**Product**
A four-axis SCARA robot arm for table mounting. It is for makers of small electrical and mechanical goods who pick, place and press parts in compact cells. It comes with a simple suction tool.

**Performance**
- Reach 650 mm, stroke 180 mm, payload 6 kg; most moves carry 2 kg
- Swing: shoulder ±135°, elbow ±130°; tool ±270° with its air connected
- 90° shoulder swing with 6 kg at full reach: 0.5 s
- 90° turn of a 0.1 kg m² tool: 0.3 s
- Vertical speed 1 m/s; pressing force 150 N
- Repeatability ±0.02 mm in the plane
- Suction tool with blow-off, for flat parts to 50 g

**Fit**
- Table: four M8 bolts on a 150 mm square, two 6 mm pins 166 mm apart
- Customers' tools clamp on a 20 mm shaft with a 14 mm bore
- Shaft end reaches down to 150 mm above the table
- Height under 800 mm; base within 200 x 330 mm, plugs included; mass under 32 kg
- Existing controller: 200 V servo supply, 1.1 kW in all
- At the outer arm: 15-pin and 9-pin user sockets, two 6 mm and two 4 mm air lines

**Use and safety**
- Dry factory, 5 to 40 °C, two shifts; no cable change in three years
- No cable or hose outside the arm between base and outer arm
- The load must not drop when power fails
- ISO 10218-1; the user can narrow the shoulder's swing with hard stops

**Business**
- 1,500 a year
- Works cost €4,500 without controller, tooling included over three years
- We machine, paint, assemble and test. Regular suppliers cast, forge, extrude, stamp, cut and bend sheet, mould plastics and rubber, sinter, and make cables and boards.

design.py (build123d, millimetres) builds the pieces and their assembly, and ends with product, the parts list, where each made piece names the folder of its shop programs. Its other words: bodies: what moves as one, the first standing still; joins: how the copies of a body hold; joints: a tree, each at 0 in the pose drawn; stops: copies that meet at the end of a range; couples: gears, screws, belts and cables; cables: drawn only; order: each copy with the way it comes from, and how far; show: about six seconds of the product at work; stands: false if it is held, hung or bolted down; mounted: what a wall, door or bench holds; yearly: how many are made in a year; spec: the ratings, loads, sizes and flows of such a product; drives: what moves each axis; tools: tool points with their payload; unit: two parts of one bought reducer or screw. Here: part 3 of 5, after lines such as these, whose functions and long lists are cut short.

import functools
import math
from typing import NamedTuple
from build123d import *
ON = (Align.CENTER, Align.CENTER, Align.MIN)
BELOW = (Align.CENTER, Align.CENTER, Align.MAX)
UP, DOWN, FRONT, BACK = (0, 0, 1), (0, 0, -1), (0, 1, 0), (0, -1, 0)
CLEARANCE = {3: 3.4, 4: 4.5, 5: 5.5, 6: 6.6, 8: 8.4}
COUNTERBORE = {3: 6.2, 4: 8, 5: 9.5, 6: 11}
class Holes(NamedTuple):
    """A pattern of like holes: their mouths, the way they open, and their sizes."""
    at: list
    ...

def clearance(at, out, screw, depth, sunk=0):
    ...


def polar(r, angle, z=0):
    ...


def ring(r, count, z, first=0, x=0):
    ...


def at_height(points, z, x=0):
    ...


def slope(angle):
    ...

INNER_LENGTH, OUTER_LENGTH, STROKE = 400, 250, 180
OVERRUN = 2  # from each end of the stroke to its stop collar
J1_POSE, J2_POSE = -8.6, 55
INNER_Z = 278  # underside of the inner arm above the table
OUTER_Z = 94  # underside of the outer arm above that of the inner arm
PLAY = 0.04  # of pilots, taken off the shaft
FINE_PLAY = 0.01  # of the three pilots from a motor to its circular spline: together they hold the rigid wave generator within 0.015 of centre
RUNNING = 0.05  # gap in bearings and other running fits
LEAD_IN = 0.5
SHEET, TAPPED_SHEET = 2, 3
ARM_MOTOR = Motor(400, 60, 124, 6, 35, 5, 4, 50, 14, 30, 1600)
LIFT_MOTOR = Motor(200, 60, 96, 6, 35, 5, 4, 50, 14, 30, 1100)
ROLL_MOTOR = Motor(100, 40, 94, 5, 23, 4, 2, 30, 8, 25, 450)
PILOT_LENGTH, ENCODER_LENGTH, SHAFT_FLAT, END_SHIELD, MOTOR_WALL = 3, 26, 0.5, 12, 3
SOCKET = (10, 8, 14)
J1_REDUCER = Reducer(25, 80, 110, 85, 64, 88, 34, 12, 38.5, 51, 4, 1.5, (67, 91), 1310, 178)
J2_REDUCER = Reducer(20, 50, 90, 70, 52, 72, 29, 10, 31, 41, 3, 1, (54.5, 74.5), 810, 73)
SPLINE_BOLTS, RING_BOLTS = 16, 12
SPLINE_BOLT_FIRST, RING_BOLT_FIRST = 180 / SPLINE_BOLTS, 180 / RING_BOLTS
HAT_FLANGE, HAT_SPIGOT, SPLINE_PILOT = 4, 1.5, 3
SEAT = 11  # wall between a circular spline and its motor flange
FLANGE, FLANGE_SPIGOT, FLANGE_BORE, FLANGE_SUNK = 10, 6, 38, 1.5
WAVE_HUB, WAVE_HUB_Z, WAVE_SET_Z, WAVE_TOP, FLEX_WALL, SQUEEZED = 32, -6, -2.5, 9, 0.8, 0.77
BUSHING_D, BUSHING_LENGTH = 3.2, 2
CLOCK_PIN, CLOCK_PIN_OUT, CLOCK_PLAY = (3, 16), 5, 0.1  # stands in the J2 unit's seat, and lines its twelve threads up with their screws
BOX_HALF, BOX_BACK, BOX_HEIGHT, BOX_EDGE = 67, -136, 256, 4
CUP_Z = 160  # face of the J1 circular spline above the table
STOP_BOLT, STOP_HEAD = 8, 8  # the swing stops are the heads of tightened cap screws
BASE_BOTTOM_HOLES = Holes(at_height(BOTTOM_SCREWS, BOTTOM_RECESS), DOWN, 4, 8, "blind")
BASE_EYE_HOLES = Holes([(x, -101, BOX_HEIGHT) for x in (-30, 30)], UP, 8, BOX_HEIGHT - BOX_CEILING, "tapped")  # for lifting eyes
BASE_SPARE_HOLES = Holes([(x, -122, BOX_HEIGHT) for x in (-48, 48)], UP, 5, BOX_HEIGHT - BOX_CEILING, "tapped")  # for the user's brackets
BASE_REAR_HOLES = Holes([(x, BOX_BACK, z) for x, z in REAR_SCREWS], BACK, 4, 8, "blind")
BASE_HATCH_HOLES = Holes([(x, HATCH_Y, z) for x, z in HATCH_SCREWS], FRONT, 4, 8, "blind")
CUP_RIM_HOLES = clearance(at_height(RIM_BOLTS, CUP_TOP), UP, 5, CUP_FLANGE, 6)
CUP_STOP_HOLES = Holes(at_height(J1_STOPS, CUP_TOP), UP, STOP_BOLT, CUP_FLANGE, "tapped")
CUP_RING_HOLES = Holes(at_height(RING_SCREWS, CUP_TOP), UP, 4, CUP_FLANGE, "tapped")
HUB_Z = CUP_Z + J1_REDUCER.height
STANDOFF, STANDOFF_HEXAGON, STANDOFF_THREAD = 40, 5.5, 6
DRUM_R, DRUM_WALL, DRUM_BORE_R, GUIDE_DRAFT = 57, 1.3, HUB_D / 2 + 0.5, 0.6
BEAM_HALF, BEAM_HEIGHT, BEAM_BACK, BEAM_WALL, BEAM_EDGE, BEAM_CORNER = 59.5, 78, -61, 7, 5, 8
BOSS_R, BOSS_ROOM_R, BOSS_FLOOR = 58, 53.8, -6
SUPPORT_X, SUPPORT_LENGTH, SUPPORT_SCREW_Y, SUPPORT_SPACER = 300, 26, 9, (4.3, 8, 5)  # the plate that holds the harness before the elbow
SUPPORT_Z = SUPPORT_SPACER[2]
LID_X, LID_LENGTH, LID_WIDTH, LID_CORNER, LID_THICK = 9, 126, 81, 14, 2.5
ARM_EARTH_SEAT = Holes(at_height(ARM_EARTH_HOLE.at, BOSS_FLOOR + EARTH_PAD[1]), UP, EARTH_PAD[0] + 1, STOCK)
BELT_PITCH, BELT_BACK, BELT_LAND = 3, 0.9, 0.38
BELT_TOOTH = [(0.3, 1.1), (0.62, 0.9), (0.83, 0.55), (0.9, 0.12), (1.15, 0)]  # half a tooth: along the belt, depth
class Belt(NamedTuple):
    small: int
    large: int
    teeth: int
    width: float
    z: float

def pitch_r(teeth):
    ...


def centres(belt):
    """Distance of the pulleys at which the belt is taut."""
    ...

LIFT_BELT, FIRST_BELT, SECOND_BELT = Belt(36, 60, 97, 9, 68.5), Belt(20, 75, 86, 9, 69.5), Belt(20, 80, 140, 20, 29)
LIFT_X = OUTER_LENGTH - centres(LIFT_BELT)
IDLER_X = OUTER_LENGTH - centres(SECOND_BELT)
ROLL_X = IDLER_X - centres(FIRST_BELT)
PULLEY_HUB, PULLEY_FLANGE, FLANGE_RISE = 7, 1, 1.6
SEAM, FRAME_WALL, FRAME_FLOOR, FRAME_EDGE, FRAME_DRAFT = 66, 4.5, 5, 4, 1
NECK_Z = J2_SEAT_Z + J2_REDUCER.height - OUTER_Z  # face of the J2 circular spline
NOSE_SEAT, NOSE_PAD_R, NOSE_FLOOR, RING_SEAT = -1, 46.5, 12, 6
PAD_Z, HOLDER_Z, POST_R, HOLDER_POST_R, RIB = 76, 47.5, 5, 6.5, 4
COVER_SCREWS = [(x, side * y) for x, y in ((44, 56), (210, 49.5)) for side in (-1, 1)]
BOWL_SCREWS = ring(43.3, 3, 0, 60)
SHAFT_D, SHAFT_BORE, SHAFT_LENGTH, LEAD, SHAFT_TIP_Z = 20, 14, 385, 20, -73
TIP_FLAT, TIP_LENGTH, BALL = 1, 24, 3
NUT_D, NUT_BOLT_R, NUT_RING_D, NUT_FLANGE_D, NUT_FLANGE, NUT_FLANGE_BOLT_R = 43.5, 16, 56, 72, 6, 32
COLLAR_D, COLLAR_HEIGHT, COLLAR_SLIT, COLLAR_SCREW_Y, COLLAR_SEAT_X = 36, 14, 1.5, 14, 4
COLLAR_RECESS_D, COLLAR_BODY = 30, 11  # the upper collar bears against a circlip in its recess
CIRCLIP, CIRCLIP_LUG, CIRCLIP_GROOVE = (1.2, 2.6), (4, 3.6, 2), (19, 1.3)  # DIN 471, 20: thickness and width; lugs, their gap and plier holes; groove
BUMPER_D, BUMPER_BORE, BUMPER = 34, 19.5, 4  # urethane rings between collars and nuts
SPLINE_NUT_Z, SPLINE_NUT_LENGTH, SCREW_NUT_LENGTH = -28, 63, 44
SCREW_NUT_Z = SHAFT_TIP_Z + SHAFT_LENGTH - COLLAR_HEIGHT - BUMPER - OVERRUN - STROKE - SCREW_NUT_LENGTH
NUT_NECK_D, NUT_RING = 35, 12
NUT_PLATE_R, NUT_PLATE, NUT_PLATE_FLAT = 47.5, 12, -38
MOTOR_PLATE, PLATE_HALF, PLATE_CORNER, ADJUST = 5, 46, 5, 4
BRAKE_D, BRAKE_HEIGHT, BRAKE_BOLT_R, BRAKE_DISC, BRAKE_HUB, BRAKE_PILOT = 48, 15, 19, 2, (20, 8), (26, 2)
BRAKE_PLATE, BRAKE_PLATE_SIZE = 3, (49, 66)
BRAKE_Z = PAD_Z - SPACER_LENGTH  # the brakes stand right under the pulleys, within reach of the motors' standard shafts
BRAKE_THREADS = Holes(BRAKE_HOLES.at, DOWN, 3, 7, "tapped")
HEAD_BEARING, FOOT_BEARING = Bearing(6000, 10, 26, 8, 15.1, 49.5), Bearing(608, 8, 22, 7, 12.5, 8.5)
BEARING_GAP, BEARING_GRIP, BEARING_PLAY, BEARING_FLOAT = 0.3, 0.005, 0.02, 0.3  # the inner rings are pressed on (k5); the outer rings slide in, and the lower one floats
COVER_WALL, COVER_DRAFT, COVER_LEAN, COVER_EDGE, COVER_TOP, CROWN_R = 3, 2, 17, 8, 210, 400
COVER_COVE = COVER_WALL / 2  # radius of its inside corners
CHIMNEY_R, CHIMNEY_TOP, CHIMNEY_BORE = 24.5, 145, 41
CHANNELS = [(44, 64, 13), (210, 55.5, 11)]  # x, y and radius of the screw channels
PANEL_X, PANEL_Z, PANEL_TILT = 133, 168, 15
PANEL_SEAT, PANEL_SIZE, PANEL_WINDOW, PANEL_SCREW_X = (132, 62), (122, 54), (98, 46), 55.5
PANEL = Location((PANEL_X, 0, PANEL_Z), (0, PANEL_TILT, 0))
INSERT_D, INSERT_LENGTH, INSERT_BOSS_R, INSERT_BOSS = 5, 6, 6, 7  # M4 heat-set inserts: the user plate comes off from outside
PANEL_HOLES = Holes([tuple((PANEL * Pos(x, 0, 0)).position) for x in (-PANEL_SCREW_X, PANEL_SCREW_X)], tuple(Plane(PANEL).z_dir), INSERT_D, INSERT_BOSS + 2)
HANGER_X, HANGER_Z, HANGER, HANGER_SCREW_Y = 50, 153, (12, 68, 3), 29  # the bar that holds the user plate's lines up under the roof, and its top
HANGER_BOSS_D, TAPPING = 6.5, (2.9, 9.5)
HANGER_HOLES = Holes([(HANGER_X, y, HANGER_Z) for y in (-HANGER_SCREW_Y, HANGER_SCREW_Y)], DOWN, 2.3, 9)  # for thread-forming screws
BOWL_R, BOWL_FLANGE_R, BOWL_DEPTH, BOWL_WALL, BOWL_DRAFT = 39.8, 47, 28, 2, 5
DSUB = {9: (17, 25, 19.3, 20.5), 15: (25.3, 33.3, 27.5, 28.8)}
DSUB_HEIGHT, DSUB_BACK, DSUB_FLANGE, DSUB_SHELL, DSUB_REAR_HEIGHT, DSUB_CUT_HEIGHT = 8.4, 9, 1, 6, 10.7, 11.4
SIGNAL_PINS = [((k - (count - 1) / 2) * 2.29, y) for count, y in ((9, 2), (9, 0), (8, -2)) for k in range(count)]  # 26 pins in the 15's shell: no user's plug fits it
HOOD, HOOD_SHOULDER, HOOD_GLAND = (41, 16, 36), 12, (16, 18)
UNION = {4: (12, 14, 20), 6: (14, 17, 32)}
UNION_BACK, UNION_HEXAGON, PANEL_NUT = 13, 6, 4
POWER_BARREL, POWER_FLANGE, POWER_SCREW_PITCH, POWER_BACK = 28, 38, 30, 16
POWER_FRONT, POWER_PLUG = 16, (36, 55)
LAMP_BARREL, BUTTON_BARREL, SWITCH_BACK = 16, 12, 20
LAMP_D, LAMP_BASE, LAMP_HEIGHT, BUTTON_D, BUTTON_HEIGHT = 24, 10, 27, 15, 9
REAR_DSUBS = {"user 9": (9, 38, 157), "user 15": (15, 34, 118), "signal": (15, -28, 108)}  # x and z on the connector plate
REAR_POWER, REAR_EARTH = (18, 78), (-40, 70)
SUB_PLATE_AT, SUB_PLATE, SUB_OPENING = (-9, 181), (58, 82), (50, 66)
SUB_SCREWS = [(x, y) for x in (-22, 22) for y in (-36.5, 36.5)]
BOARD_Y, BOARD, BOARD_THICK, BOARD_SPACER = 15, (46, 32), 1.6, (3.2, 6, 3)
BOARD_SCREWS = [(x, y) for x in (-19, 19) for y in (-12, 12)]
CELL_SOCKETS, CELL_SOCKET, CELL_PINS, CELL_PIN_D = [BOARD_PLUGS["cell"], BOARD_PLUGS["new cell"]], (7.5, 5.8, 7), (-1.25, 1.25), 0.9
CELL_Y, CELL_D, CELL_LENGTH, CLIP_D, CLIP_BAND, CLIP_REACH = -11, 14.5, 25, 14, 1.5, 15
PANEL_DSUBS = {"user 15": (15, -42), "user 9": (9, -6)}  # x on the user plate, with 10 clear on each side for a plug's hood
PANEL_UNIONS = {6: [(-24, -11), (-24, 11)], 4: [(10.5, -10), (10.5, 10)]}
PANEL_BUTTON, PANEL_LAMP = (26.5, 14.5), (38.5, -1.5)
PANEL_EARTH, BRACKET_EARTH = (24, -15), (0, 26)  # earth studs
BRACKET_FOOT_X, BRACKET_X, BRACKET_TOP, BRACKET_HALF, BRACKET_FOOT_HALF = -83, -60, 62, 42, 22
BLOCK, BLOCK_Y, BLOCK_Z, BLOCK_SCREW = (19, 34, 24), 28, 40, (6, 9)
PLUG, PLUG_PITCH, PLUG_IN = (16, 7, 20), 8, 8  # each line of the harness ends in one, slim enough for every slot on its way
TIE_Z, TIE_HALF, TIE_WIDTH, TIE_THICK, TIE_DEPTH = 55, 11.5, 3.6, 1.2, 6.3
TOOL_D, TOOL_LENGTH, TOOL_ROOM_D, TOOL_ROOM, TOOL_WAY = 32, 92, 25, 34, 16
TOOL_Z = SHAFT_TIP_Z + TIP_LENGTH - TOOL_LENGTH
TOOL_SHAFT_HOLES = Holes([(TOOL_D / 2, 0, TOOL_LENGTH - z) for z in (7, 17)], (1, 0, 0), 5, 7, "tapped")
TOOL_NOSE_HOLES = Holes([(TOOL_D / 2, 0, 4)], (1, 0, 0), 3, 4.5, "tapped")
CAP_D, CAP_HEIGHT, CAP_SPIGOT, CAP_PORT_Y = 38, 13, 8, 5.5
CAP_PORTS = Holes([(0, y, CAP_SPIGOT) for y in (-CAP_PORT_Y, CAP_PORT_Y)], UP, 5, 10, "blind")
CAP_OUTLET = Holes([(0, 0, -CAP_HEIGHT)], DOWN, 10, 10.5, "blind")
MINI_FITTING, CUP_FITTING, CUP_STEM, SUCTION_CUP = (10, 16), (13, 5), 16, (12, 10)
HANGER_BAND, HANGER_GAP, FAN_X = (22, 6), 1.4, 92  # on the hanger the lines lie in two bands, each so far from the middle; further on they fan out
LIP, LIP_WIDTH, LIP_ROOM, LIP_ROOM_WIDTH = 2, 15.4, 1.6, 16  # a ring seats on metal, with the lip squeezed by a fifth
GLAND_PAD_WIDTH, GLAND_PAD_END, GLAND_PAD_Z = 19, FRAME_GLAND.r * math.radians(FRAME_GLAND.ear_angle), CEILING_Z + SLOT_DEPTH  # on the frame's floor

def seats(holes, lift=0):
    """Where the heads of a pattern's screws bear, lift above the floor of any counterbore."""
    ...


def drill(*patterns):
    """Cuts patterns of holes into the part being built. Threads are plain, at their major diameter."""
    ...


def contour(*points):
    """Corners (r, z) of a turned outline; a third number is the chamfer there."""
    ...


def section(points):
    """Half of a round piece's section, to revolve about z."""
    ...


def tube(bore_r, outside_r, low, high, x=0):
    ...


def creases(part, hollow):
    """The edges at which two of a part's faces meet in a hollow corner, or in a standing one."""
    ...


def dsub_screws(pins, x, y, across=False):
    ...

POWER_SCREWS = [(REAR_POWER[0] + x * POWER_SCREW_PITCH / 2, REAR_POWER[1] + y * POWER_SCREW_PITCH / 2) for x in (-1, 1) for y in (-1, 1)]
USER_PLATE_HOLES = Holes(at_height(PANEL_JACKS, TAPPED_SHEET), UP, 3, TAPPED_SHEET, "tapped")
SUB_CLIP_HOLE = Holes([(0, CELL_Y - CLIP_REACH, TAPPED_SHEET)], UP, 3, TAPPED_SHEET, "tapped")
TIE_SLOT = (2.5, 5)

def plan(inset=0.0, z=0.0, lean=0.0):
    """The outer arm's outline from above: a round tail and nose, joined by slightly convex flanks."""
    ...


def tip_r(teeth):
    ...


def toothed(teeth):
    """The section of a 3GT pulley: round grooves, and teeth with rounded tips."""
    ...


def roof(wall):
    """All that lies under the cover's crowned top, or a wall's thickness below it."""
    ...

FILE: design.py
@functools.cache
def hood(wall):
    """The top cover as a solid; with a wall, the room inside it."""
    with BuildPart() as solid:
        loft([plan(wall), plan(wall + COVER_TOP * slope(COVER_DRAFT), COVER_TOP, COVER_LEAN)], ruled=True)
        add(roof(wall), mode=Mode.INTERSECT)
        fillet([e for e in solid.edges() if e.bounding_box().min.Z > 50], COVER_EDGE - wall)
        with BuildSketch(Plane.XY.offset(CHIMNEY_TOP - wall)):
            with Locations((OUTER_LENGTH, 0)):
                Circle(CHIMNEY_R - wall)
        extrude(amount=-50, taper=-COVER_DRAFT)
        with BuildSketch(Plane(PANEL * Pos(0, 0, -wall))):
            RectangleRounded(PANEL_SEAT[0] - 1.5 * wall, PANEL_SEAT[1] - 1.5 * wall, 8 - wall)
        extrude(amount=-22, taper=-PANEL_TILT - 3)
        for x, y, r in CHANNELS:
            for side in (-1, 1):
                loft([Face(Wire.make_circle(r + wall + z * slope(1), Plane((x, side * y, COVER_WALL - 2 * wall + z), (0, side, 0), UP))) for z in range(0, COVER_TOP + 1, 15)], mode=Mode.SUBTRACT)
        fillet([e for e in creases(solid.part, hollow=not wall) if e.center().Z > COVER_COVE], COVER_COVE)
        if wall:  # the wall keeps its thickness round the feet of the chimney and the panel's seat
            fillet(creases(solid.part, hollow=True), COVER_COVE + wall)
    return solid.part


@functools.cache
def cover_room():
    """The mould's core: the room inside the cover, and what forms its openings."""
    with BuildPart() as room:
        add(hood(COVER_WALL))
        with Locations(*[Vector(p) - Vector(INSERT_LENGTH * slope(PANEL_TILT) / 2, 0, INSERT_BOSS) for p in PANEL_HOLES.at]):
            Cone(INSERT_BOSS_R, INSERT_BOSS_R + 0.2, INSERT_BOSS, align=ON, mode=Mode.SUBTRACT)
        with BuildPart(mode=Mode.SUBTRACT):  # the hanger's bosses
            with Locations(*HANGER_HOLES.at):
                Cone(HANGER_BOSS_D / 2, HANGER_BOSS_D / 2 + (COVER_TOP - HANGER_Z) * slope(GUIDE_DRAFT), COVER_TOP - HANGER_Z, align=ON)
                Cone(HANGER_HOLES.d / 2 + 0.1, HANGER_HOLES.d / 2 - 0.1, HANGER_HOLES.depth, align=ON, mode=Mode.SUBTRACT)
        fillet([e for e in creases(room.part, hollow=False) if e.center().Z > COVER_COVE and e.length > HANGER_BOSS_D * math.pi / 2], COVER_COVE / 2)  # the bosses' roots
        with Locations((OUTER_LENGTH, 0, CHIMNEY_TOP - 10)):
            Cylinder(CHIMNEY_BORE / 2, 10, align=ON)
        with Locations(*COVER_SCREWS):
            Cylinder(CLEARANCE[4] / 2, COVER_WALL, align=ON)
        with BuildSketch(Plane(PANEL)):
            RectangleRounded(*PANEL_WINDOW, 3)
        extrude(amount=10, dir=DOWN)
    return room.part


def make_top_cover():
    with BuildPart() as cover:
        add(hood(0))
        add(cover_room(), mode=Mode.SUBTRACT)
        drill(PANEL_HOLES)
    return cover.part


def hanger_blank():
    length, width, _ = HANGER
    with BuildSketch() as blank:
        RectangleRounded(length, width, 4)
        Rectangle(TIE_SLOT[1], TIE_SLOT[0] + HANGER_GAP, mode=Mode.SUBTRACT)
        with Locations(*[(0, side * (HANGER_GAP + HANGER_BAND[0] + TIE_THICK / 2)) for side in (-1, 1)]):
            Rectangle(*TIE_SLOT[::-1], mode=Mode.SUBTRACT)
        with Locations((0, -HANGER_SCREW_Y), (0, HANGER_SCREW_Y)):
            Circle(1.6, mode=Mode.SUBTRACT)
    return blank.sketch


def make_hanger():
    """The user plate's lines lie side by side on it, under two ties."""
    with BuildPart() as bar:
        extrude(hanger_blank(), HANGER[2])
    return bar.part


def user_plate_blank():
    with BuildSketch() as blank:
        RectangleRounded(*PANEL_SIZE, 5)
        with Locations((-PANEL_SCREW_X, 0), (PANEL_SCREW_X, 0), PANEL_EARTH):
            Circle(CLEARANCE[4] / 2, mode=Mode.SUBTRACT)
        for pins, x in PANEL_DSUBS.values():
            with Locations((x, 0)):
                RectangleRounded(DSUB_CUT_HEIGHT, DSUB[pins][3], 2, mode=Mode.SUBTRACT)
        for d, places in [(UNION[size][0], places) for size, places in PANEL_UNIONS.items()] + [(LAMP_BARREL, [PANEL_LAMP]), (BUTTON_BARREL, [PANEL_BUTTON])]:
            with Locations(*places):
                Circle(d / 2 + 0.25, mode=Mode.SUBTRACT)
    return blank.sketch


def make_user_plate():
    with BuildPart() as plate:
        extrude(user_plate_blank(), TAPPED_SHEET)
        drill(USER_PLATE_HOLES)
    return plate.part


def bowl(wall):
    """The bottom cover as a solid hanging from z = 0; with a wall, the room inside it."""
    with BuildPart() as solid:
        Cone(BOWL_R - wall - (BOWL_DEPTH - wall) * slope(BOWL_DRAFT), BOWL_R - wall, BOWL_DEPTH - wall, align=BELOW)
        fillet(solid.edges().filter_by(GeomType.CIRCLE).sort_by(Axis.Z)[0], 7 - wall)
        Cone(BOWL_FLANGE_R - 0.1, BOWL_FLANGE_R, BOWL_WALL, align=ON if wall else BELOW)
        fillet(creases(solid.part, hollow=True), BOWL_WALL / 2 + wall)
        if wall:
            Cylinder(CHIMNEY_BORE / 2, BOWL_DEPTH, align=BELOW)
            with Locations(*BOWL_SCREWS):
                Cylinder(CLEARANCE[3] / 2, BOWL_WALL, align=BELOW)
    return solid.part


def make_bottom_cover():
    with BuildPart() as cover:
        add(bowl(0))
        add(bowl(BOWL_WALL), mode=Mode.SUBTRACT)
    return cover.part


# Suction tool
TOOL_OUTSIDE = contour((TOOL_ROOM_D / 2 + LEAD_IN, 0), (TOOL_D / 2, 0, LEAD_IN), (TOOL_D / 2, TOOL_LENGTH, 1), (SHAFT_D / 2 + LEAD_IN, TOOL_LENGTH))
TOOL_SOCKET = [(SHAFT_D / 2, TOOL_LENGTH - LEAD_IN), (SHAFT_D / 2, TOOL_LENGTH - TIP_LENGTH), (TOOL_WAY / 2, TOOL_LENGTH - TIP_LENGTH)]  # for the 20 mm shaft
TOOL_CHAMBER = [(TOOL_WAY / 2, TOOL_ROOM + 5), (TOOL_ROOM_D / 2, TOOL_ROOM), (TOOL_ROOM_D / 2, LEAD_IN)]


def make_tool_body():
    with BuildPart() as body:
        revolve(section(TOOL_OUTSIDE + TOOL_SOCKET + TOOL_CHAMBER), Axis.Z)
        drill(TOOL_SHAFT_HOLES, TOOL_NOSE_HOLES)
    return body.part


CAP_OUTSIDE = contour((0, -CAP_HEIGHT), (CAP_D / 2, -CAP_HEIGHT, 5), (CAP_D / 2, 0, 1), ((TOOL_ROOM_D - PLAY) / 2, 0), ((TOOL_ROOM_D - PLAY) / 2, CAP_SPIGOT, LEAD_IN), (0, CAP_SPIGOT))


def make_tool_cap():
    """The vacuum line and the blow-off line meet in its outlet."""
    with BuildPart() as cap:
        revolve(section(CAP_OUTSIDE), Axis.Z)
        drill(CAP_PORTS, CAP_OUTLET)
    return cap.part


# Standard parts
HEADS = {"ISO4762": {3: (5.5, 3), 4: (7, 4), 5: (8.5, 5), 6: (10, 6), 8: (13, STOP_HEAD)}, "ISO7380": {3: (5.7, 1.65), 4: (7.6, 2.2)}, "ISO10642": {3: (6.72, 1.86)}}
KEYS = {"ISO4762": {3: 2.5, 4: 3, 5: 4, 6: 5, 8: 6}, "ISO7380": {3: 2, 4: 2.5}, "ISO10642": {3: 2}, "ISO4026": {3: 1.5, 4: 2, 5: 2.5, 6: 3, 8: 4}}
WASHER, SMALL_WASHER, TOOTHED_WASHER, EARTH_NUT = (4.3, 9, 0.8), (3.2, 7, 0.5), (4.3, 8, 1), (4, 7, 3.2)


def hexagon(across, z=0):
    with BuildSketch(Plane.XY.offset(z)) as sketch:
        RegularPolygon(across / 2, 6, major_radius=False, rotation=30)
    return sketch.sketch


@functools.cache
def make_screw(standard, d, length):
    head_d, head = HEADS.get(standard, {}).get(d, (d, 0))
    top = {"ISO4762": [(d / 2, 0), (head_d / 2, 0), (head_d / 2, head, 0.1 * d), (0, head)],
           "ISO7380": [(d / 2, 0), (head_d / 2, 0), (head_d / 2, 0.15 * head), (0.42 * head_d, 0.55 * head), (0.42 * d, head), (0, head)],
           "ISO10642": [(d / 2, -head), (head_d / 2, 0), (0, 0)],
           "ISO4026": [(d / 2, 0), (0, 0)]}[standard]
    with BuildPart() as screw:
        revolve(section(contour((0, -length), (d / 2, -length, 0.12 * d), *top)), Axis.Z)
        extrude(hexagon(KEYS[standard][d], top[-1][1]), 0.35 * d, dir=DOWN, mode=Mode.SUBTRACT)
    return screw.part

@functools.cache
def make_nut(d, across, height):
    with BuildPart() as nut:
        extrude(hexagon(across), height)
        Hole(d / 2)
    return nut.part


@functools.cache
def make_sleeve(bore, outside, length):
    """Washers and spacers."""
    with BuildPart() as sleeve:
        Cylinder(outside / 2, length, align=ON)
        Hole(bore / 2)
    return sleeve.part


@functools.cache
def make_insert():
    with BuildPart() as insert:
        Cylinder(INSERT_D / 2, INSERT_LENGTH, align=BELOW)
        Hole(2)
    return insert.part


@functools.cache
def make_tapping_screw():
    d, length = TAPPING
    with BuildPart() as screw:
        revolve(section(contour((0, -length), (0.3, -length), (d / 2, 0.8 * d - length), (d / 2, 0), (2.75, 0), (2.75, 2.4, 1), (0, 2.4))), Axis.Z)
        with Locations((0, 0, 2.4)), PolarLocations(0, 2, angular_range=180):
            Box(3, 0.7, 1.5, align=BELOW, mode=Mode.SUBTRACT)
    return screw.part


STANDOFF_HOLE = Holes([(0, 0, STANDOFF)], UP, 3, STANDOFF_THREAD, "tapped")


@functools.cache
def make_standoff():
    with BuildPart() as standoff:
        extrude(hexagon(STANDOFF_HEXAGON), STANDOFF)
        Cylinder(STANDOFF_HOLE.d / 2, STANDOFF_THREAD, align=BELOW)
        drill(STANDOFF_HOLE)
    return standoff.part


def make_dowel(d, length):
    with BuildPart() as dowel:
        revolve(section(contour((0, 0), (d / 2, 0, 0.4), (d / 2, length, 0.4), (0, length))), Axis.Z)
    return dowel.part


def make_o_ring(bore, cord):
    with BuildPart() as seal:
        Torus((bore + cord) / 2, cord / 2)
    return seal.part


def race(r, z, size):
    """A row of balls or rollers as a ridge on a bearing's inner ring, from below upward."""
    return [(r, z - size), (r + size, z), (r, z + size)]


def make_bearing_inner(bearing):
    return make_sleeve(bearing.bore, bearing.race, bearing.width)


def make_bearing_outer(bearing):
    r, outside = bearing.race / 2 + BEARING_GAP, bearing.outside / 2
    with BuildPart() as outer:
        revolve(section(contour((r, 0), (r, bearing.width), (outside, bearing.width, 0.3), (outside, 0, 0.3))), Axis.Z)
    return outer.part


def make_circlip():
    """The gap faces -y."""
    (thick, width), (lug, gap, hole), r = CIRCLIP, CIRCLIP_LUG, CIRCLIP_GROOVE[0] / 2
    x = (gap + lug) / 2
    with BuildPart() as circlip:
        with BuildSketch() as flat:
            with Locations((0, 0.2 * width)):
                Circle(r + 0.8 * width)
            with Locations((-x, -0.6 * r), (x, -0.6 * r)):
                Rectangle(lug, r + lug, align=(Align.CENTER, Align.MAX))
            Circle(r + lug, mode=Mode.INTERSECT)
            Circle(r, mode=Mode.SUBTRACT)
            Rectangle(gap, r + 2 * lug, align=(Align.CENTER, Align.MAX), mode=Mode.SUBTRACT)
            fillet(flat.vertices(), 0.15 * width)
            with Locations(*[(side * x, -math.sqrt((r + lug - hole) ** 2 - x ** 2)) for side in (-1, 1)]):
                Circle(hole / 2, mode=Mode.SUBTRACT)
        extrude(amount=thick)
    return circlip.part


# Servo motors: z = 0 is the mounting face, and the shaft points up
def motor_outline(motor, z, inset=0):
    """A square whose corners are cut back for the fixing screws."""
    with BuildSketch(Plane.XY.offset(z)) as outline:
        Rectangle(motor.square - 2 * inset, motor.square - 2 * inset)
        with Locations(*ring(motor.bolt_r + 5, 4, 0, 45)):
            Circle(COUNTERBORE[motor.screw] / 2 + 5 + inset, mode=Mode.SUBTRACT)
    return outline.sketch


def socket_at(motor, encoder):
    """The middle of the power socket on +y, or of the encoder's on -y."""
    y = (motor.square + SOCKET[1]) / 2
    return (17 - motor.square / 2 - 2 * (motor.square < 50), 1 - y if encoder else y, SOCKET[2] / 2 + 3 - motor.length + (0 if encoder else ENCODER_LENGTH))


def stator_bore_r(motor):
    return motor.square / 4 + 1


@functools.cache
def make_motor_housing(motor):
    back = ENCODER_LENGTH - motor.length
    with BuildPart() as housing:
        Box(motor.square, motor.square, motor.flange, align=BELOW)
        chamfer(housing.edges().filter_by(Axis.Z), motor.square / 30)
        extrude(motor_outline(motor, back), -back - motor.flange, dir=UP)
        Cylinder((motor.pilot - FINE_PLAY) / 2, PILOT_LENGTH, align=ON)
        with Locations(socket_at(motor, False)):
            Box(*SOCKET)
        with Locations((0, 0, -END_SHIELD)):
            Cylinder(motor.square / 2 - MOTOR_WALL, -back - 2 * END_SHIELD, align=BELOW, mode=Mode.SUBTRACT)
        Cylinder(motor.shaft / 2 + RUNNING, 2 * motor.length, mode=Mode.SUBTRACT)
        drill(clearance(ring(motor.bolt_r, motor.screws, 0, 45), UP, motor.screw, motor.flange), clearance(ring(motor.bolt_r, 2, 0, 135), UP, motor.screw, motor.flange))
    return housing.part


@functools.cache
def make_motor_stator(motor):
    """The stack, with the windings' heads at both ends."""
    high, low, bore, outside = -END_SHIELD - 1, ENCODER_LENGTH - motor.length + END_SHIELD + 1, stator_bore_r(motor), motor.square / 2 - MOTOR_WALL
    with BuildPart() as stator:
        revolve(section([(bore, low + 6), (bore + 1, low + 6), (bore + 1, low), (outside - 2, low), (outside - 2, low + 6), (outside, low + 6),
                         (outside, high - 6), (outside - 2, high - 6), (outside - 2, high), (bore + 1, high), (bore + 1, high - 6), (bore, high - 6)]), Axis.Z)
    return stator.part


@functools.cache
def make_motor_rotor(motor):
    """Shaft, magnets and the encoder's disc. The flat faces +y."""
    r, magnets, back = motor.shaft / 2, stator_bore_r(motor) - 0.5, ENCODER_LENGTH - motor.length
    high, low = -END_SHIELD - RUNNING, back + END_SHIELD + RUNNING
    with BuildPart() as rotor:
        revolve(section(contour((0, back - 9), (magnets, back - 9), (magnets, back - 8), (r, back - 8), (r, low), (r + 2, low), (r + 2, low + 7), (magnets, low + 7), (magnets, high - 7), (r + 2, high - 7),
                                (r + 2, high), (r, high), (r, motor.shaft_length, LEAD_IN), (0, motor.shaft_length))), Axis.Z)
        with Locations((0, r - SHAFT_FLAT + 1, PILOT_LENGTH + 5)):
            Box(motor.shaft, 2, motor.shaft_length, align=ON, mode=Mode.SUBTRACT)
    return rotor.part


@functools.cache
def make_motor_encoder(motor):
    back = ENCODER_LENGTH - motor.length
    with BuildPart() as encoder:
        extrude(motor_outline(motor, back, 1), ENCODER_LENGTH, dir=DOWN)
        chamfer(encoder.edges().group_by(Axis.Z)[0], 1.5)
        with Locations(socket_at(motor, True)):
            Box(*SOCKET)
        with Locations((0, 0, back)):
            Cylinder(stator_bore_r(motor) + 2, ENCODER_LENGTH / 2, align=BELOW, mode=Mode.SUBTRACT)
    return encoder.part


# Strain wave units: the teeth are left out, and cam and flexspline are round
def seal_groove(reducer, bore, z):
    r = (bore + reducer.cord) / 2
    return tube(r - 0.72 * reducer.cord, r + 0.72 * reducer.cord, z - SQUEEZED * reducer.cord, z + SQUEEZED * reducer.cord)


def roller_row(reducer, r):
    return race(r, (reducer.spline_height + reducer.height - HAT_FLANGE) / 2, 2.5)


def spline_threads(reducer):
    return Holes(ring(reducer.spline_bolt_r, SPLINE_BOLTS, reducer.spline_height, SPLINE_BOLT_FIRST), DOWN, reducer.screw, 12, "tapped")


def ring_holes(reducer):
    """The J1 unit is bolted through its outer ring; the J2 unit's is tapped."""
    at, depth = ring(reducer.ring_bolt_r, RING_BOLTS, reducer.spline_height + 1, RING_BOLT_FIRST), reducer.height - HAT_FLANGE - reducer.spline_height - 1
    return clearance(at, DOWN, reducer.screw, depth) if reducer == J1_REDUCER else Holes(at, DOWN, reducer.screw, depth, "tapped")


def clock_hole(reducer):
    return Holes([(reducer.ring_bolt_r, 0, reducer.height)], UP, CLOCK_PIN[0] + CLOCK_PLAY, CLOCK_PIN_OUT + 1)


def wave_threads(reducer):
    """One set screw bears on the shaft's flat, the other on the bushing."""
    wall = (WAVE_HUB - ARM_MOTOR.shaft) / 2
    return [Holes([(0, WAVE_HUB / 2, WAVE_SET_Z)], FRONT, reducer.screw + 1, wall + 1, "tapped"), Holes([(WAVE_HUB / 2, 0, WAVE_SET_Z)], (1, 0, 0), reducer.screw + 1, wall - BUSHING_LENGTH + 0.5, "tapped")]


def make_circular_spline(reducer):
    with BuildPart() as spline:
        revolve(section(contour((reducer.teeth / 2, 0), ((reducer.spline - FINE_PLAY) / 2, 0, 0.3), ((reducer.spline - FINE_PLAY) / 2, reducer.spline_height), (reducer.teeth / 2, reducer.spline_height))), Axis.Z)
        add(seal_groove(reducer, reducer.seals[0], 0), mode=Mode.SUBTRACT)
        drill(clearance(ring(reducer.spline_bolt_r, SPLINE_BOLTS, 0, SPLINE_BOLT_FIRST), DOWN, reducer.screw, reducer.spline_height))
    return spline.part


def make_inner_ring(reducer):
    r, bore, top = reducer.race / 2 - RUNNING, reducer.teeth / 2 + 1.5, reducer.height - HAT_FLANGE - 1
    with BuildPart() as inner:
        revolve(section([(bore, reducer.spline_height), (r, reducer.spline_height), *roller_row(reducer, r), (r, top), (bore, top)]), Axis.Z)
        drill(spline_threads(reducer))
    return inner.part


def make_outer_ring(reducer):
    r, low, high = reducer.race / 2, reducer.spline_height + 1, reducer.height - HAT_FLANGE
    with BuildPart() as outer:
        revolve(section(contour((r, low), *roller_row(reducer, r), (r, high), (reducer.outside / 2, high), (reducer.outside / 2, low, LEAD_IN))), Axis.Z)
        drill(ring_holes(reducer), *[clock_hole(reducer)] * (reducer == J2_REDUCER))
    return outer.part


def make_flexspline(reducer):
    r, brim = reducer.teeth / 2 - RUNNING, reducer.height - HAT_FLANGE
    with BuildPart() as hat:
        revolve(section(contour((r - FLEX_WALL, 0.5), (r, 0.5), (r, brim), (reducer.outside / 2, brim), (reducer.outside / 2, reducer.height, 0.3), (reducer.race / 2, reducer.height, 0.3),
                                (reducer.race / 2, brim + FLEX_WALL), (r - FLEX_WALL, brim + FLEX_WALL))), Axis.Z)
        add(seal_groove(reducer, reducer.seals[1], reducer.height), mode=Mode.SUBTRACT)
        drill(clearance(ring(reducer.ring_bolt_r, RING_BOLTS, reducer.height, RING_BOLT_FIRST), UP, reducer.screw, HAT_FLANGE), *[clock_hole(reducer)] * (reducer == J2_REDUCER))
    return hat.part


def make_wave_generator(reducer):
    """The cam with its thin ball bearing, on a solid hub."""
    r, bore = reducer.teeth / 2 - FLEX_WALL - 2 * RUNNING, ARM_MOTOR.shaft / 2
    with BuildPart() as cam:
        revolve(section(contour((bore, WAVE_HUB_Z, 0.3), (WAVE_HUB / 2, WAVE_HUB_Z, LEAD_IN), (WAVE_HUB / 2, 1), (r, 1), (r, WAVE_TOP, LEAD_IN), (r - 2, WAVE_TOP), (r - 2, WAVE_TOP - 1), (r - 6, WAVE_TOP - 1),
                                (r - 6, WAVE_TOP), (bore, WAVE_TOP))), Axis.Z)
        drill(*wave_threads(reducer), Holes([(WAVE_HUB / 2, 0, WAVE_SET_Z)], (1, 0, 0), BUSHING_D + 0.1, WAVE_HUB / 2))
    return cam.part


# Ball screw spline
GROOVE_R = SHAFT_D / 2 + 0.5  # of the balls' centres
SPLINE_GROOVES = (60, 180, 300)
NUT_THREADS = Holes(ring(NUT_BOLT_R, 6, 0), DOWN, 4, 10, "tapped")
SCREW_RING_AT, SPLINE_RING_AT = PAD_Z + NUT_PLATE - NUT_RING - SCREW_NUT_Z, SPLINE_NUT_Z + SPLINE_NUT_LENGTH - RING_SEAT - NUT_FLANGE  # from a nut's face to its outer ring
RING_THREADS = Holes(ring(NUT_FLANGE_BOLT_R, 4, 0), DOWN, 4, NUT_FLANGE, "tapped")
HELIX_START = 51  # above the tip; the helix runs out at the top, where the maker screws the nut on


def make_shaft():
    """z = 0 is the tip; its flat faces +x."""
    way = Edge.make_helix(LEAD, LEAD, GROOVE_R)
    turn = Solid.sweep(Face(Wire.make_circle(BALL / 2, Plane.XZ.shift_origin((GROOVE_R, 0, 0)))), way, is_frenet=True)
    with BuildPart() as shaft:
        revolve(section(contour((SHAFT_BORE / 2, 0, LEAD_IN), (SHAFT_D / 2, 0, LEAD_IN), (SHAFT_D / 2, SHAFT_LENGTH, LEAD_IN), (SHAFT_BORE / 2, SHAFT_LENGTH, 1))), Axis.Z)
        for z in range(HELIX_START, SHAFT_LENGTH, LEAD):
            add(turn.moved(Location((0, 0, z), (0, 0, 120))), mode=Mode.SUBTRACT)
        seat = SHAFT_LENGTH - COLLAR_HEIGHT + COLLAR_BODY
        add(tube(CIRCLIP_GROOVE[0] / 2, SHAFT_D, seat + CIRCLIP[0] - CIRCLIP_GROOVE[1], seat + CIRCLIP[0]), mode=Mode.SUBTRACT)
        with Locations(*[polar(GROOVE_R + 0.2, a) for a in SPLINE_GROOVES]):
            Cylinder(BALL / 2, SHAFT_LENGTH, align=ON, mode=Mode.SUBTRACT)
        with Locations((SHAFT_D / 2, 0, 0)):
            Box(2 * TIP_FLAT, SHAFT_D, TIP_LENGTH - 3, align=ON, mode=Mode.SUBTRACT)
    return shaft.part


def ball_rows(r, start):
    return race(r, start + 3.5, 2) + race(r, start + NUT_RING + NUT_FLANGE - 3.5, 2)


def ball_nut(length, start):
    """z = 0 takes the pulley."""
    r, bore, step = NUT_D / 2 - PLAY / 2, SHAFT_D / 2 + RUNNING, start + NUT_RING + NUT_FLANGE + 2
    with BuildPart() as nut:
        revolve(section(contour((bore, 0), (r, 0, LEAD_IN), *ball_rows(r, start), (r, step, LEAD_IN), (NUT_NECK_D / 2, step), (NUT_NECK_D / 2, length, LEAD_IN), (bore, length))), Axis.Z)
        drill(NUT_THREADS)
    return nut.part


def make_screw_nut():
    return ball_nut(SCREW_NUT_LENGTH, SCREW_RING_AT)


def make_spline_nut():
    with BuildPart() as nut:
        add(ball_nut(SPLINE_NUT_LENGTH, SPLINE_RING_AT))
        with Locations(*[polar(GROOVE_R + 0.2, a, 4) for a in SPLINE_GROOVES]):  # the rows of caged balls in the straight grooves
            Cylinder(BALL / 2 - RUNNING, SPLINE_NUT_LENGTH - 8, align=ON)
    return nut.part


@functools.cache
def make_nut_ring():
    """The outer ring of a nut's double-row bearing; z = 0 is the seat of its flange."""
    r, body = NUT_D / 2 - PLAY / 2 + RUNNING, (NUT_RING_D - PLAY) / 2
    with BuildPart() as outer:
        revolve(section(contour((r, -NUT_RING), *ball_rows(r, -NUT_RING), (r, NUT_FLANGE), (NUT_FLANGE_D / 2, NUT_FLANGE, 0.3), (NUT_FLANGE_D / 2, 0), (body, 0), (body, -NUT_RING, LEAD_IN))), Axis.Z)
        drill(clearance(ring(NUT_FLANGE_BOLT_R, 4, NUT_FLANGE, 45), UP, 4, NUT_FLANGE), RING_THREADS)
    return outer.part


# Belts, stock pulleys and brakes
def on_belt(belt, s, out):
    """The point s along a belt's loop, from the far side of its small pulley, and so far outside the pitch line."""
    r1, r2, c, length = pitch_r(belt.small), pitch_r(belt.large), centres(belt), belt.teeth * BELT_PITCH
    side, s = (1, s % length) if s % length <= length / 2 else (-1, -s % length)
    leave = math.pi / 2 + math.asin((r2 - r1) / c)
    wrap, run = r1 * (math.pi - leave), c * math.sin(leave)
    if s < wrap + run:
        angle, along = max(math.pi - s / r1, leave), max(s - wrap, 0)
        return ((r1 + out) * math.cos(angle) + along * math.sin(leave), side * ((r1 + out) * math.sin(angle) - along * math.cos(leave)))
    angle = (length / 2 - s) / r2
    return (c + (r2 + out) * math.cos(angle), side * (r2 + out) * math.sin(angle))


def make_belt(belt):
    """The small pulley turns about z; the belt's width is centred on z = 0."""
    tooth = [(-u, depth) for u, depth in BELT_TOOTH[::-1]] + BELT_TOOTH
    with BuildPart() as loop:
        with BuildSketch():
            r1, r2, c = pitch_r(belt.small) + BELT_BACK, pitch_r(belt.large) + BELT_BACK, centres(belt)
            leave = 90 + math.degrees(math.asin((r2 - r1) / c))
            Circle(r1)
            with Locations((c, 0)):
                Circle(r2)
            Polygon(polar(r1, -leave)[:2], (c + polar(r2, leave)[0], -polar(r2, leave)[1]), (c + polar(r2, leave)[0], polar(r2, leave)[1]), polar(r1, leave)[:2], align=None)
            Polygon(*[on_belt(belt, -k * BELT_PITCH - u, -BELT_LAND - depth) for k in range(belt.teeth) for u, depth in tooth], align=None, mode=Mode.SUBTRACT)
        extrude(amount=belt.width / 2, both=True)
    return loop.part


class Pulley(NamedTuple):
    teeth: int
    belt: Belt
    bore: float
    hub: float  # without one, the set screws lie under the teeth
    screw: tuple
    flanges: tuple  # -1 on the hub's side, 1 on the other
    grams: int


LIFT_PULLEY, ROLL_PULLEY = Pulley(LIFT_BELT.small, LIFT_BELT, LIFT_MOTOR.shaft, 0, (4, 6), (-1, 1), 24), Pulley(FIRST_BELT.small, FIRST_BELT, ROLL_MOTOR.shaft, 0, (3, 3), (-1, 1), 7)
LARGE_IDLER, SMALL_IDLER = Pulley(FIRST_BELT.large, FIRST_BELT, HEAD_BEARING.bore, 22, (4, 5), (1,), 118), Pulley(SECOND_BELT.small, SECOND_BELT, HEAD_BEARING.bore, 20, (4, 5), (-1, 1), 15)


def pulley_face(pulley):
    """From the belt's middle to the hub."""
    return (pulley.belt.width + 1) / 2 + PULLEY_FLANGE * (-1 in pulley.flanges)


def pulley_threads(pulley):
    r, z = (pulley.hub / 2, -pulley_face(pulley) - PULLEY_HUB / 2) if pulley.hub else (tip_r(pulley.teeth), 0)
    return [Holes([(way[0] * r, way[1] * r, z)], way, pulley.screw[0], r - pulley.bore / 2 + 1, "tapped") for way in (FRONT, (1, 0, 0))]


def make_pulley(pulley):
    """z = 0 is the belt's middle, and any hub lies below."""
    half = (pulley.belt.width + 1) / 2
    with BuildPart() as wheel:
        extrude(toothed(pulley.teeth), half, both=True)
        with Locations(*[(0, 0, side * (half + PULLEY_FLANGE / 2)) for side in pulley.flanges]):
            Cylinder(tip_r(pulley.teeth) + FLANGE_RISE, PULLEY_FLANGE)
        if pulley.hub:
            with Locations((0, 0, -pulley_face(pulley))):
                Cylinder(pulley.hub / 2, PULLEY_HUB, align=BELOW)
        Cylinder(pulley.bore / 2 + 0.01, 4 * pulley.belt.width, mode=Mode.SUBTRACT)
        drill(*pulley_threads(pulley))
    return wheel.part


BRAKE_SOCKET, BRAKE_DISC_Z = (0, BRAKE_D / 2 + 3, 7), BRAKE_HEIGHT - 2 * BRAKE_DISC


@functools.cache
def make_brake_body():
    """Coil, springs and armature, and above the disc the brake's own ground counter-plate; z = 0 stands on the brake plate."""
    room, bore, pilot = BRAKE_BOLT_R - 1, BRAKE_HUB[0] / 2 + 0.5, (BRAKE_PILOT[0] - PLAY) / 2
    with BuildPart() as body:
        revolve(section(contour((bore, -BRAKE_PILOT[1]), (pilot, -BRAKE_PILOT[1], 0.3), (pilot, 0), (BRAKE_D / 2, 0), (BRAKE_D / 2, BRAKE_HEIGHT, 0.2), (bore, BRAKE_HEIGHT), (bore, BRAKE_DISC_Z + BRAKE_DISC),
                                (room, BRAKE_DISC_Z + BRAKE_DISC), (room, BRAKE_DISC_Z), (bore, BRAKE_DISC_Z))), Axis.Z)
        with Locations(BRAKE_SOCKET):
            Box(8, 8, 6)
        drill(BRAKE_THREADS)
    return body.part


def make_brake_disc(motor, pulley):
    """The hub ends just under the pulley."""
    with BuildPart() as disc:
        with Locations((0, 0, BRAKE_DISC_Z)):
            Cylinder(BRAKE_BOLT_R - 2, BRAKE_DISC, align=ON)
        with Locations((0, 0, pulley.belt.z - pulley_face(pulley) - BRAKE_Z - 0.5)):
            Cylinder(BRAKE_HUB[0] / 2, BRAKE_HUB[1], align=BELOW)
        with BuildSketch():  # a D-shaped bore for the shaft's flat
            Circle(motor.shaft / 2 + 0.01)
            with Locations((0, motor.shaft / 2 - SHAFT_FLAT + 1.01)):
                Rectangle(motor.shaft, 2, mode=Mode.SUBTRACT)
        extrude(amount=2 * BRAKE_HEIGHT, mode=Mode.SUBTRACT)
    return disc.part


# Panel parts: z = 0 is the panel's outer face
def d_shape(pins, z, grow=0.0):
    with BuildSketch(Plane.XY.offset(z)) as shape:
        Trapezoid(DSUB[pins][0] + 2 * grow, DSUB_HEIGHT + 2 * grow, 80)
        fillet(shape.vertices(), 2.5 + grow)
    return shape.sketch


def dsub_body(pins):
    """Flange and rear shell."""
    with BuildPart() as body:
        with BuildSketch():
            RectangleRounded(DSUB[pins][1] + 6, DSUB_HEIGHT + 4, 1)
            with Locations(*dsub_screws(pins, 0, 0)):
                Circle(1.6, mode=Mode.SUBTRACT)
        extrude(amount=DSUB_FLANGE)
        with BuildSketch():
            RectangleRounded(DSUB[pins][2], DSUB_REAR_HEIGHT, 2.5)
        extrude(amount=-DSUB_BACK)
    return body.part


@functools.cache
def make_dsub(pins):
    """The user's sockets are female."""
    with BuildPart() as dsub:
        add(dsub_body(pins))
        extrude(d_shape(pins, DSUB_FLANGE), DSUB_SHELL, dir=UP)
        with Locations(*[((k - (pins - 1) / 2) * 1.385, 1.42 if k % 2 else -1.42, DSUB_FLANGE + DSUB_SHELL) for k in range(pins)]):
            Box(1.1, 1.1, 3, align=BELOW, mode=Mode.SUBTRACT)
    return dsub.part


def make_signal_socket():
    """The encoders' connector is male."""
    with BuildPart() as dsub:
        add(dsub_body(15))
        extrude(d_shape(15, DSUB_FLANGE, 0.5), DSUB_SHELL - 0.2, dir=UP)
        extrude(d_shape(15, DSUB_FLANGE, RUNNING), DSUB_SHELL, dir=UP, mode=Mode.SUBTRACT)
        with Locations(*at_height(SIGNAL_PINS, DSUB_FLANGE)):
            Box(0.7, 0.7, 4.5, align=ON)
    return dsub.part


JACK_THREAD = Holes([(0, 0, DSUB_SHELL)], UP, 3, 5, "tapped")


@functools.cache
def make_jack_screw():
    with BuildPart() as jack:
        extrude(hexagon(4.8), DSUB_SHELL)
        Cylinder(1.5, 5, align=BELOW)
        drill(JACK_THREAD)
    return jack.part


def make_signal_plug():
    """z = 0 lies on the jack screws."""
    width, thick, length = HOOD
    neck = DSUB[15][1] / 2 - 3.5
    with BuildPart() as plug:
        with BuildSketch(Plane.XZ):
            Polygon((-width / 2, 0), (width / 2, 0), (width / 2, HOOD_SHOULDER), (neck, HOOD_SHOULDER), (neck, length - 5), (neck - 3, length), (3 - neck, length), (-neck, length - 5),
                    (-neck, HOOD_SHOULDER), (-width / 2, HOOD_SHOULDER), align=None)
        extrude(amount=thick / 2, both=True)
        extrude(d_shape(15, 0), DSUB_SHELL - 0.5, dir=DOWN)
        with Locations(*SIGNAL_PINS):
            Box(0.8, 0.8, DSUB_SHELL, align=BELOW, mode=Mode.SUBTRACT)
        drill(clearance(at_height(dsub_screws(15, 0, 0), HOOD_SHOULDER), UP, 3, HOOD_SHOULDER))
    return plug.part


def make_signal_gland():
    d, length = HOOD_GLAND
    with BuildPart() as gland:
        extrude(hexagon(d - 2), 4)
        revolve(section(contour((0, 0), (d / 2 - 1.5, 0), (d / 2 - 1.5, 6), (d / 2, 6), (d / 2, length, 3), (0, length))), Axis.Z)
    return gland.part


def make_power_socket():
    with BuildPart() as socket:
        with BuildSketch():
            RectangleRounded(POWER_FLANGE, POWER_FLANGE, 4)
            with GridLocations(POWER_SCREW_PITCH, POWER_SCREW_PITCH, 2, 2):
                Circle(CLEARANCE[3] / 2, mode=Mode.SUBTRACT)
        extrude(amount=SHEET)
        with Locations((0, 0, -POWER_BACK)):
            Cylinder(POWER_BARREL / 2, POWER_BACK + POWER_FRONT, align=ON)
    return socket.part


def make_power_plug():
    """z = 0 meets the socket's face; the coupling nut reaches back over its thread."""
    r, length = POWER_PLUG[0] / 2, POWER_PLUG[1] - 10
    with BuildPart() as plug:
        revolve(section(contour((0, 0), (POWER_BARREL / 2, 0), (POWER_BARREL / 2, -10), (r, -10, 1), (r, 8, 1), (r - 3, 8), (r - 3, length - 16), (r - 1, length - 16, 1), (r - 1, length - 6), (r - 8, length),
                                (0, length))), Axis.Z)
        with Locations((0, 0, -1)), PolarLocations(r + 0.6, 12):
            Cylinder(1.5, 18, mode=Mode.SUBTRACT)
    return plug.part


@functools.cache
def make_union(size):
    """A bulkhead push-in union; tubes enter both ends."""
    thread, across, height = UNION[size]
    with BuildPart() as union:
        extrude(hexagon(across), UNION_HEXAGON)
        revolve(section(contour((0, -UNION_BACK), (thread / 2, -UNION_BACK, 0.6), (thread / 2, 1), (across / 2 - 0.5, 1), (across / 2 - 0.5, height - 4, 1), (size / 2 + 1.5, height - 4), (size / 2 + 1.5, height - 1.5),
                                (across / 2 - 1.5, height - 1.5), (across / 2 - 1.5, height), (0, height))), Axis.Z)
        Cylinder(size / 2, 3 * height, mode=Mode.SUBTRACT)
    return union.part


def make_lamp_base():
    with BuildPart() as base:
        revolve(section(contour((0, -SWITCH_BACK), (LAMP_BARREL / 2, -SWITCH_BACK, 0.6), (LAMP_BARREL / 2, 0), (LAMP_D / 2, 0), (LAMP_D / 2, LAMP_BASE, 1), (0, LAMP_BASE))), Axis.Z)
    return base.part


def make_lamp_lens():
    with BuildPart() as lens:
        with Locations((0, 0, LAMP_BASE)):
            Cylinder(LAMP_D / 2 - 1, LAMP_HEIGHT - LAMP_BASE, align=ON)
        fillet(lens.edges().sort_by(Axis.Z)[-1], LAMP_D / 3)
    return lens.part


def make_button():
    with BuildPart() as button:
        revolve(section(contour((0, -SWITCH_BACK), (BUTTON_BARREL / 2, -SWITCH_BACK, 0.6), (BUTTON_BARREL / 2, 0), (BUTTON_D / 2, 0), (BUTTON_D / 2, BUTTON_HEIGHT - 3, 1), (BUTTON_D / 2 - 2.5, BUTTON_HEIGHT - 3),
                                (BUTTON_D / 2 - 2.5, BUTTON_HEIGHT, 1), (0, BUTTON_HEIGHT))), Axis.Z)
    return button.part


BLOCK_THREADS = Holes([(-BLOCK_SCREW[0], y, 0) for y in (-BLOCK_SCREW[1], BLOCK_SCREW[1])], DOWN, 3, 7, "tapped")
BLOCK_SOCKETS = [(BLOCK[2] / 2 - PLUG_IN, (k - 1.5) * PLUG_PITCH, BLOCK[0] / 2) for k in range(4)]


@functools.cache
def make_block():
    """Four differently keyed sockets in a row; x runs along the harness, and the outer arm's leads leave at its other end."""
    with BuildPart() as block:
        Box(*BLOCK[::-1], align=ON)
        with Locations(*BLOCK_SOCKETS):
            Box(PLUG_IN, PLUG[1] + 2 * RUNNING, PLUG[0] + 2 * RUNNING, align=(Align.MIN, Align.CENTER, Align.CENTER), mode=Mode.SUBTRACT)
        drill(BLOCK_THREADS)
    return block.part


@functools.cache
def make_block_plug():
    """z = 0 is its nose; the latch and the key are left out"""
    with BuildPart() as plug:
        Box(*PLUG, align=ON)
        chamfer(plug.edges().group_by(Axis.Z)[0], LEAD_IN)
    return plug.part


@functools.cache
def make_tie(width, depth):
    """A loop about z, with its head on -x."""
    with BuildPart() as tie:
        with BuildSketch():
            RectangleRounded(depth + 2 * TIE_THICK, width + 2 * TIE_THICK, TIE_THICK + 0.1)
            RectangleRounded(depth, width, 0.1, mode=Mode.SUBTRACT)
        extrude(amount=TIE_WIDTH / 2, both=True)
        with Locations((-depth / 2 - 3, 0, 0)):
            Box(4.6, 6.4, 6.2)
    return tie.part


@functools.cache
def make_earth_terminal():
    with BuildPart() as terminal:
        with BuildSketch():
            Circle(4.25)
            with Locations((4, 0)):
                Rectangle(8, 3.4)
            Circle(2.15, mode=Mode.SUBTRACT)
        extrude(amount=WASHER[2])
        with BuildSketch(Plane.YZ.offset(7)):
            with Locations((0, 2.3)):
                Circle(2.2)
        extrude(amount=11)
    return terminal.part


def make_cell():
    with BuildPart() as cell:
        revolve(section(contour((0, 0), (CELL_D / 2, 0, LEAD_IN), (CELL_D / 2, CELL_LENGTH - 1, LEAD_IN), (2.5, CELL_LENGTH - 1), (2.5, CELL_LENGTH), (0, CELL_LENGTH))), Axis.Z)
    return cell.part


@functools.cache
def make_cell_socket():
    """z = 0 stands on the battery board; the pins are soldered through it."""
    with BuildPart() as socket:
        Box(*CELL_SOCKET, align=ON)
        with Locations(*[(pin, 0, 0) for pin in CELL_PINS]):
            Cylinder(CELL_PIN_D / 2, BOARD_THICK + 1, align=BELOW)
    return socket.part


def make_cell_clip():
    """z = 0 lies on the sub plate; the cell runs along x, and stretches the band."""
    r = CLIP_D / 2 + CLIP_BAND
    with BuildPart() as clip:
        with BuildSketch(Plane.YZ):
            with Locations((0, r)):
                Circle(r)
            Rectangle(CLIP_REACH + 5, 2 * CLIP_BAND, align=(Align.MAX, Align.MIN))
            with Locations((0, r)):
                Circle(CLIP_D / 2, mode=Mode.SUBTRACT)
        extrude(amount=5, both=True)
        drill(clearance([(0, -CLIP_REACH, 0)], DOWN, 3, 2 * CLIP_BAND))
    return clip.part


@functools.cache
def make_mini_fitting():
    d, height = MINI_FITTING
    with BuildPart() as fitting:
        revolve(section(contour((1.25, -4), (2.5, -4, LEAD_IN), (2.5, 0), (d / 2, 0, LEAD_IN), (d / 2, height, LEAD_IN), (3, height), (3, 3), (1.25, 3))), Axis.Z)
    return fitting.part


def make_cup_fitting():
    across, height = CUP_FITTING
    with BuildPart() as fitting:
        extrude(hexagon(across), height, dir=DOWN)
        revolve(section(contour((0, 6), (5, 6, 0.6), (5, -1), (4, -1), (4, -CUP_STEM), (3, -CUP_STEM), (3, -CUP_STEM - 5), (0, -CUP_STEM - 5))), Axis.Z)
        Cylinder(1.5, 4 * CUP_STEM, mode=Mode.SUBTRACT)
    return fitting.part


def make_suction_cup():
    (d, height), top = SUCTION_CUP, -CUP_STEM
    with BuildPart() as cup:
        revolve(section([(3, top), (4.5, top), (4.5, top - 5), (d / 2, top - height + 0.5), (d / 2, top - height), (d / 2 - 1, top - height), (3, top - height + 3)]), Axis.Z)
    return cup.part


# Where everything stands
OVER, BEHIND = Rot(180, 0, 0), Rot(0, 180, 0)
BASE = Location()
INNER = Location((0, 0, INNER_Z), (0, 0, 90 + J1_POSE))
ELBOW = INNER * Pos(INNER_LENGTH, 0, 0)
OUTER = ELBOW * Location((0, 0, OUTER_Z), (0, 0, J2_POSE))
NOSE = OUTER * Pos(OUTER_LENGTH, 0, 0)
REAR = Plane.XZ.offset(-BOX_BACK).location
REAR_FACE = REAR * Pos(0, 0, TAPPED_SHEET)
SUB = REAR * Pos(*SUB_PLATE_AT, 2 * TAPPED_SHEET) * BEHIND
BOARD_AT = SUB * Pos(0, BOARD_Y, TAPPED_SHEET + BOARD_SPACER[2])
CELL = SUB * Pos(-CELL_LENGTH / 2, CELL_Y, TAPPED_SHEET + CLIP_BAND + CLIP_D / 2) * Rot(0, 90, 0)
SIGNAL_PLUG = REAR_FACE * Pos(*REAR_DSUBS["signal"][1:], DSUB_FLANGE + DSUB_SHELL)
CUP = Pos(0, 0, CUP_Z)
J1_INPUT, J1_OUTPUT, HUB = CUP * Rot(0, 0, -90), INNER * Pos(0, 0, CUP_Z - INNER_Z), INNER * Pos(0, 0, HUB_Z - INNER_Z)
J2_INPUT, J2_OUTPUT = OUTER * Pos(0, 0, NECK_Z) * OVER, ELBOW * Pos(0, 0, OUTER_Z + NECK_Z) * OVER
J1_MOTOR, J2_MOTOR = (place * Pos(0, 0, -SEAT - FLANGE) for place in (J1_INPUT, J2_INPUT))
LID = INNER * Pos(LID_X, 0, BEAM_HEIGHT)
LIFT, ROLL, IDLER = (OUTER * Pos(x, 0, 0) for x in (LIFT_X, ROLL_X, IDLER_X))
LIFT_PLATE, ROLL_PLATE, NUT_PLATE_AT, BRACKET = (place * Pos(0, 0, PAD_Z) for place in (LIFT, ROLL, NOSE, OUTER))
J3_MOTOR, J4_MOTOR = (place * Pos(0, 0, MOTOR_PLATE) * OVER for place in (LIFT_PLATE, ROLL_PLATE))
BRAKES = [place * Pos(0, 0, BRAKE_Z) * Rot(0, 0, 180) for place in (LIFT, ROLL)]
BRAKE_PLATES = [place * Pos(0, 0, -BRAKE_PLATE) for place in BRAKES]
PULLEYS = {"J3 motor pulley": (LIFT_PULLEY, LIFT * Pos(0, 0, LIFT_BELT.z) * Rot(0, 0, 180)), "J4 motor pulley": (ROLL_PULLEY, ROLL * Pos(0, 0, FIRST_BELT.z) * Rot(0, 0, 180)),
           "Large idler pulley": (LARGE_IDLER, IDLER * Pos(0, 0, FIRST_BELT.z) * BEHIND), "Small idler pulley": (SMALL_IDLER, IDLER * Pos(0, 0, SECOND_BELT.z) * BEHIND)}
HEAD_BEARING_AT, FOOT_BEARING_AT = (IDLER * Pos(0, 0, bearing.z) for bearing in (HEAD_BEARING, FOOT_BEARING))
SPLINE_NUT, SCREW_NUT = NOSE * Pos(0, 0, SPLINE_NUT_Z + SPLINE_NUT_LENGTH) * OVER, NOSE * Pos(0, 0, SCREW_NUT_Z)
COLLARS = [NOSE * Pos(0, 0, SPLINE_NUT_Z - OVERRUN - BUMPER) * OVER, NOSE * Pos(0, 0, SHAFT_TIP_Z + SHAFT_LENGTH - COLLAR_HEIGHT)]
CABLE_SUPPORT, HATCH_COVER = INNER * Pos(SUPPORT_X, 0, SUPPORT_Z), INNER * Pos(SUPPORT_X, 0, -SHEET)
BASE_GLAND_AT, ARM_GLAND_AT, FRAME_GLAND_AT = CUP * Pos(0, 0, -SEAT) * Rot(0, 0, 90) * OVER, INNER * Pos(0, 0, BOSS_FLOOR + LIP_ROOM), OUTER * Pos(0, 0, GLAND_PAD_Z)  # the rings' seats
GUARD = ROLL_PLATE * Pos(0, 0, MOTOR_PLATE + SUPPORT_SPACER[2])
TOOL = NOSE * Pos(0, 0, TOOL_Z)
COVER = OUTER * Pos(0, 0, SEAM)
USER = COVER * PANEL
USER_FACE = USER * Pos(0, 0, TAPPED_SHEET)
BLOCKS = [BRACKET * Pos(BRACKET_X, y, BLOCK_Z) * Rot(0, 90, 0) for y in (-BLOCK_Y, BLOCK_Y)]
EARTH_STUDS = [(REAR * Pos(*REAR_EARTH, 0) * OVER, TAPPED_SHEET), (BRACKET * Pos(BRACKET_X - SHEET, *BRACKET_EARTH) * Rot(0, -90, 0) * Rot(0, 0, -90), SHEET),
               (USER * Pos(*PANEL_EARTH, 0) * OVER, TAPPED_SHEET)]  # with their plates' thickness

ARM_EARTH = INNER * seats(ARM_EARTH_SEAT, -ARM_EARTH_SEAT.depth)[0] * Rot(0, 0, -90)
STUD_TERMINAL = TOOTHED_WASHER[2] + EARTH_NUT[2]  # one nut fixes each stud, a second one its terminal


def on(place, holes, lift=0):
    return [place * seat for seat in seats(holes, lift)]


def over(place, points, z):
    return [place * Pos(p[0], p[1], z) for p in points]


def wave_screws(place, reducer, length):
    flat, bushed = wave_threads(reducer)
    wall = (WAVE_HUB - ARM_MOTOR.shaft) / 2
    return on(place, flat, length - wall - SHAFT_FLAT) + on(place, bushed, length - wall + BUSHING_LENGTH)


def pulley_screws(name):
    pulley, place = PULLEYS[name]
    flat, plain = pulley_threads(pulley)
    lift = pulley.screw[1] - (flat.at[0][1] - pulley.bore / 2)
    return ("ISO4026", *pulley.screw, on(place, flat, lift - SHAFT_FLAT) + on(place, plain, lift))


def washers(thick, *names):
    return [seat * Pos(0, 0, -thick) for name in names for seat in SCREWS[name][3]]


# Set screws, stop bolts and the screws of reducers, motors, brakes and pulleys go in with medium thread locker; earth screws go in dry, on toothed washers and bare metal
SCREWS = {  # standard, thread, length, and where the heads bear
    "Bottom plate screw": ("ISO7380", 4, 8, on(BASE, BASE_BOTTOM_HOLES, SHEET)),
    "Maintenance plate screw": ("ISO7380", 4, 8, on(BASE, BASE_HATCH_HOLES, SHEET)),
    "Connector plate screw": ("ISO7380", 4, 10, on(BASE, BASE_REAR_HOLES, TAPPED_SHEET)),
    "Sub plate screw": ("ISO7380", 3, 6, over(REAR_FACE * Pos(*SUB_PLATE_AT), SUB_SCREWS, TAPPED_SHEET)),
    "Board screw": ("ISO4762", 3, 8, over(BOARD_AT, BOARD_SCREWS, BOARD_THICK + SMALL_WASHER[2])),
    "Clip screw": ("ISO7380", 3, 6, on(SUB, SUB_CLIP_HOLE, 2 * CLIP_BAND)),
    "Power socket screw": ("ISO4762", 3, 5, over(REAR_FACE, POWER_SCREWS, SHEET)),
    "Signal plug screw": ("ISO4762", 3, 16, over(SIGNAL_PLUG, dsub_screws(15, 0, 0), HOOD_SHOULDER)),
    "Earth screw": ("ISO7380", 4, 16, [place * Pos(0, 0, -plate) * OVER for place, plate in EARTH_STUDS]),
    "Arm earth screw": ("ISO4762", 4, 12, [ARM_EARTH * Pos(0, 0, 2 * TOOTHED_WASHER[2] + WASHER[2])]),
    "Eye hole plug": ("ISO4026", 8, 10, on(BASE, BASE_EYE_HOLES)),
    "Spare hole plug": ("ISO4026", 5, 6, on(BASE, BASE_SPARE_HOLES)),
    "Reducer flange screw": ("ISO4762", 5, 15, on(CUP, CUP_RIM_HOLES)),
    "Top ring screw": ("ISO7380", 4, 8, on(CUP, CUP_RING_HOLES, SHEET)),
    "J1 stop bolt": ("ISO4762", STOP_BOLT, 12, on(CUP, CUP_STOP_HOLES, SHEET)[:2]),
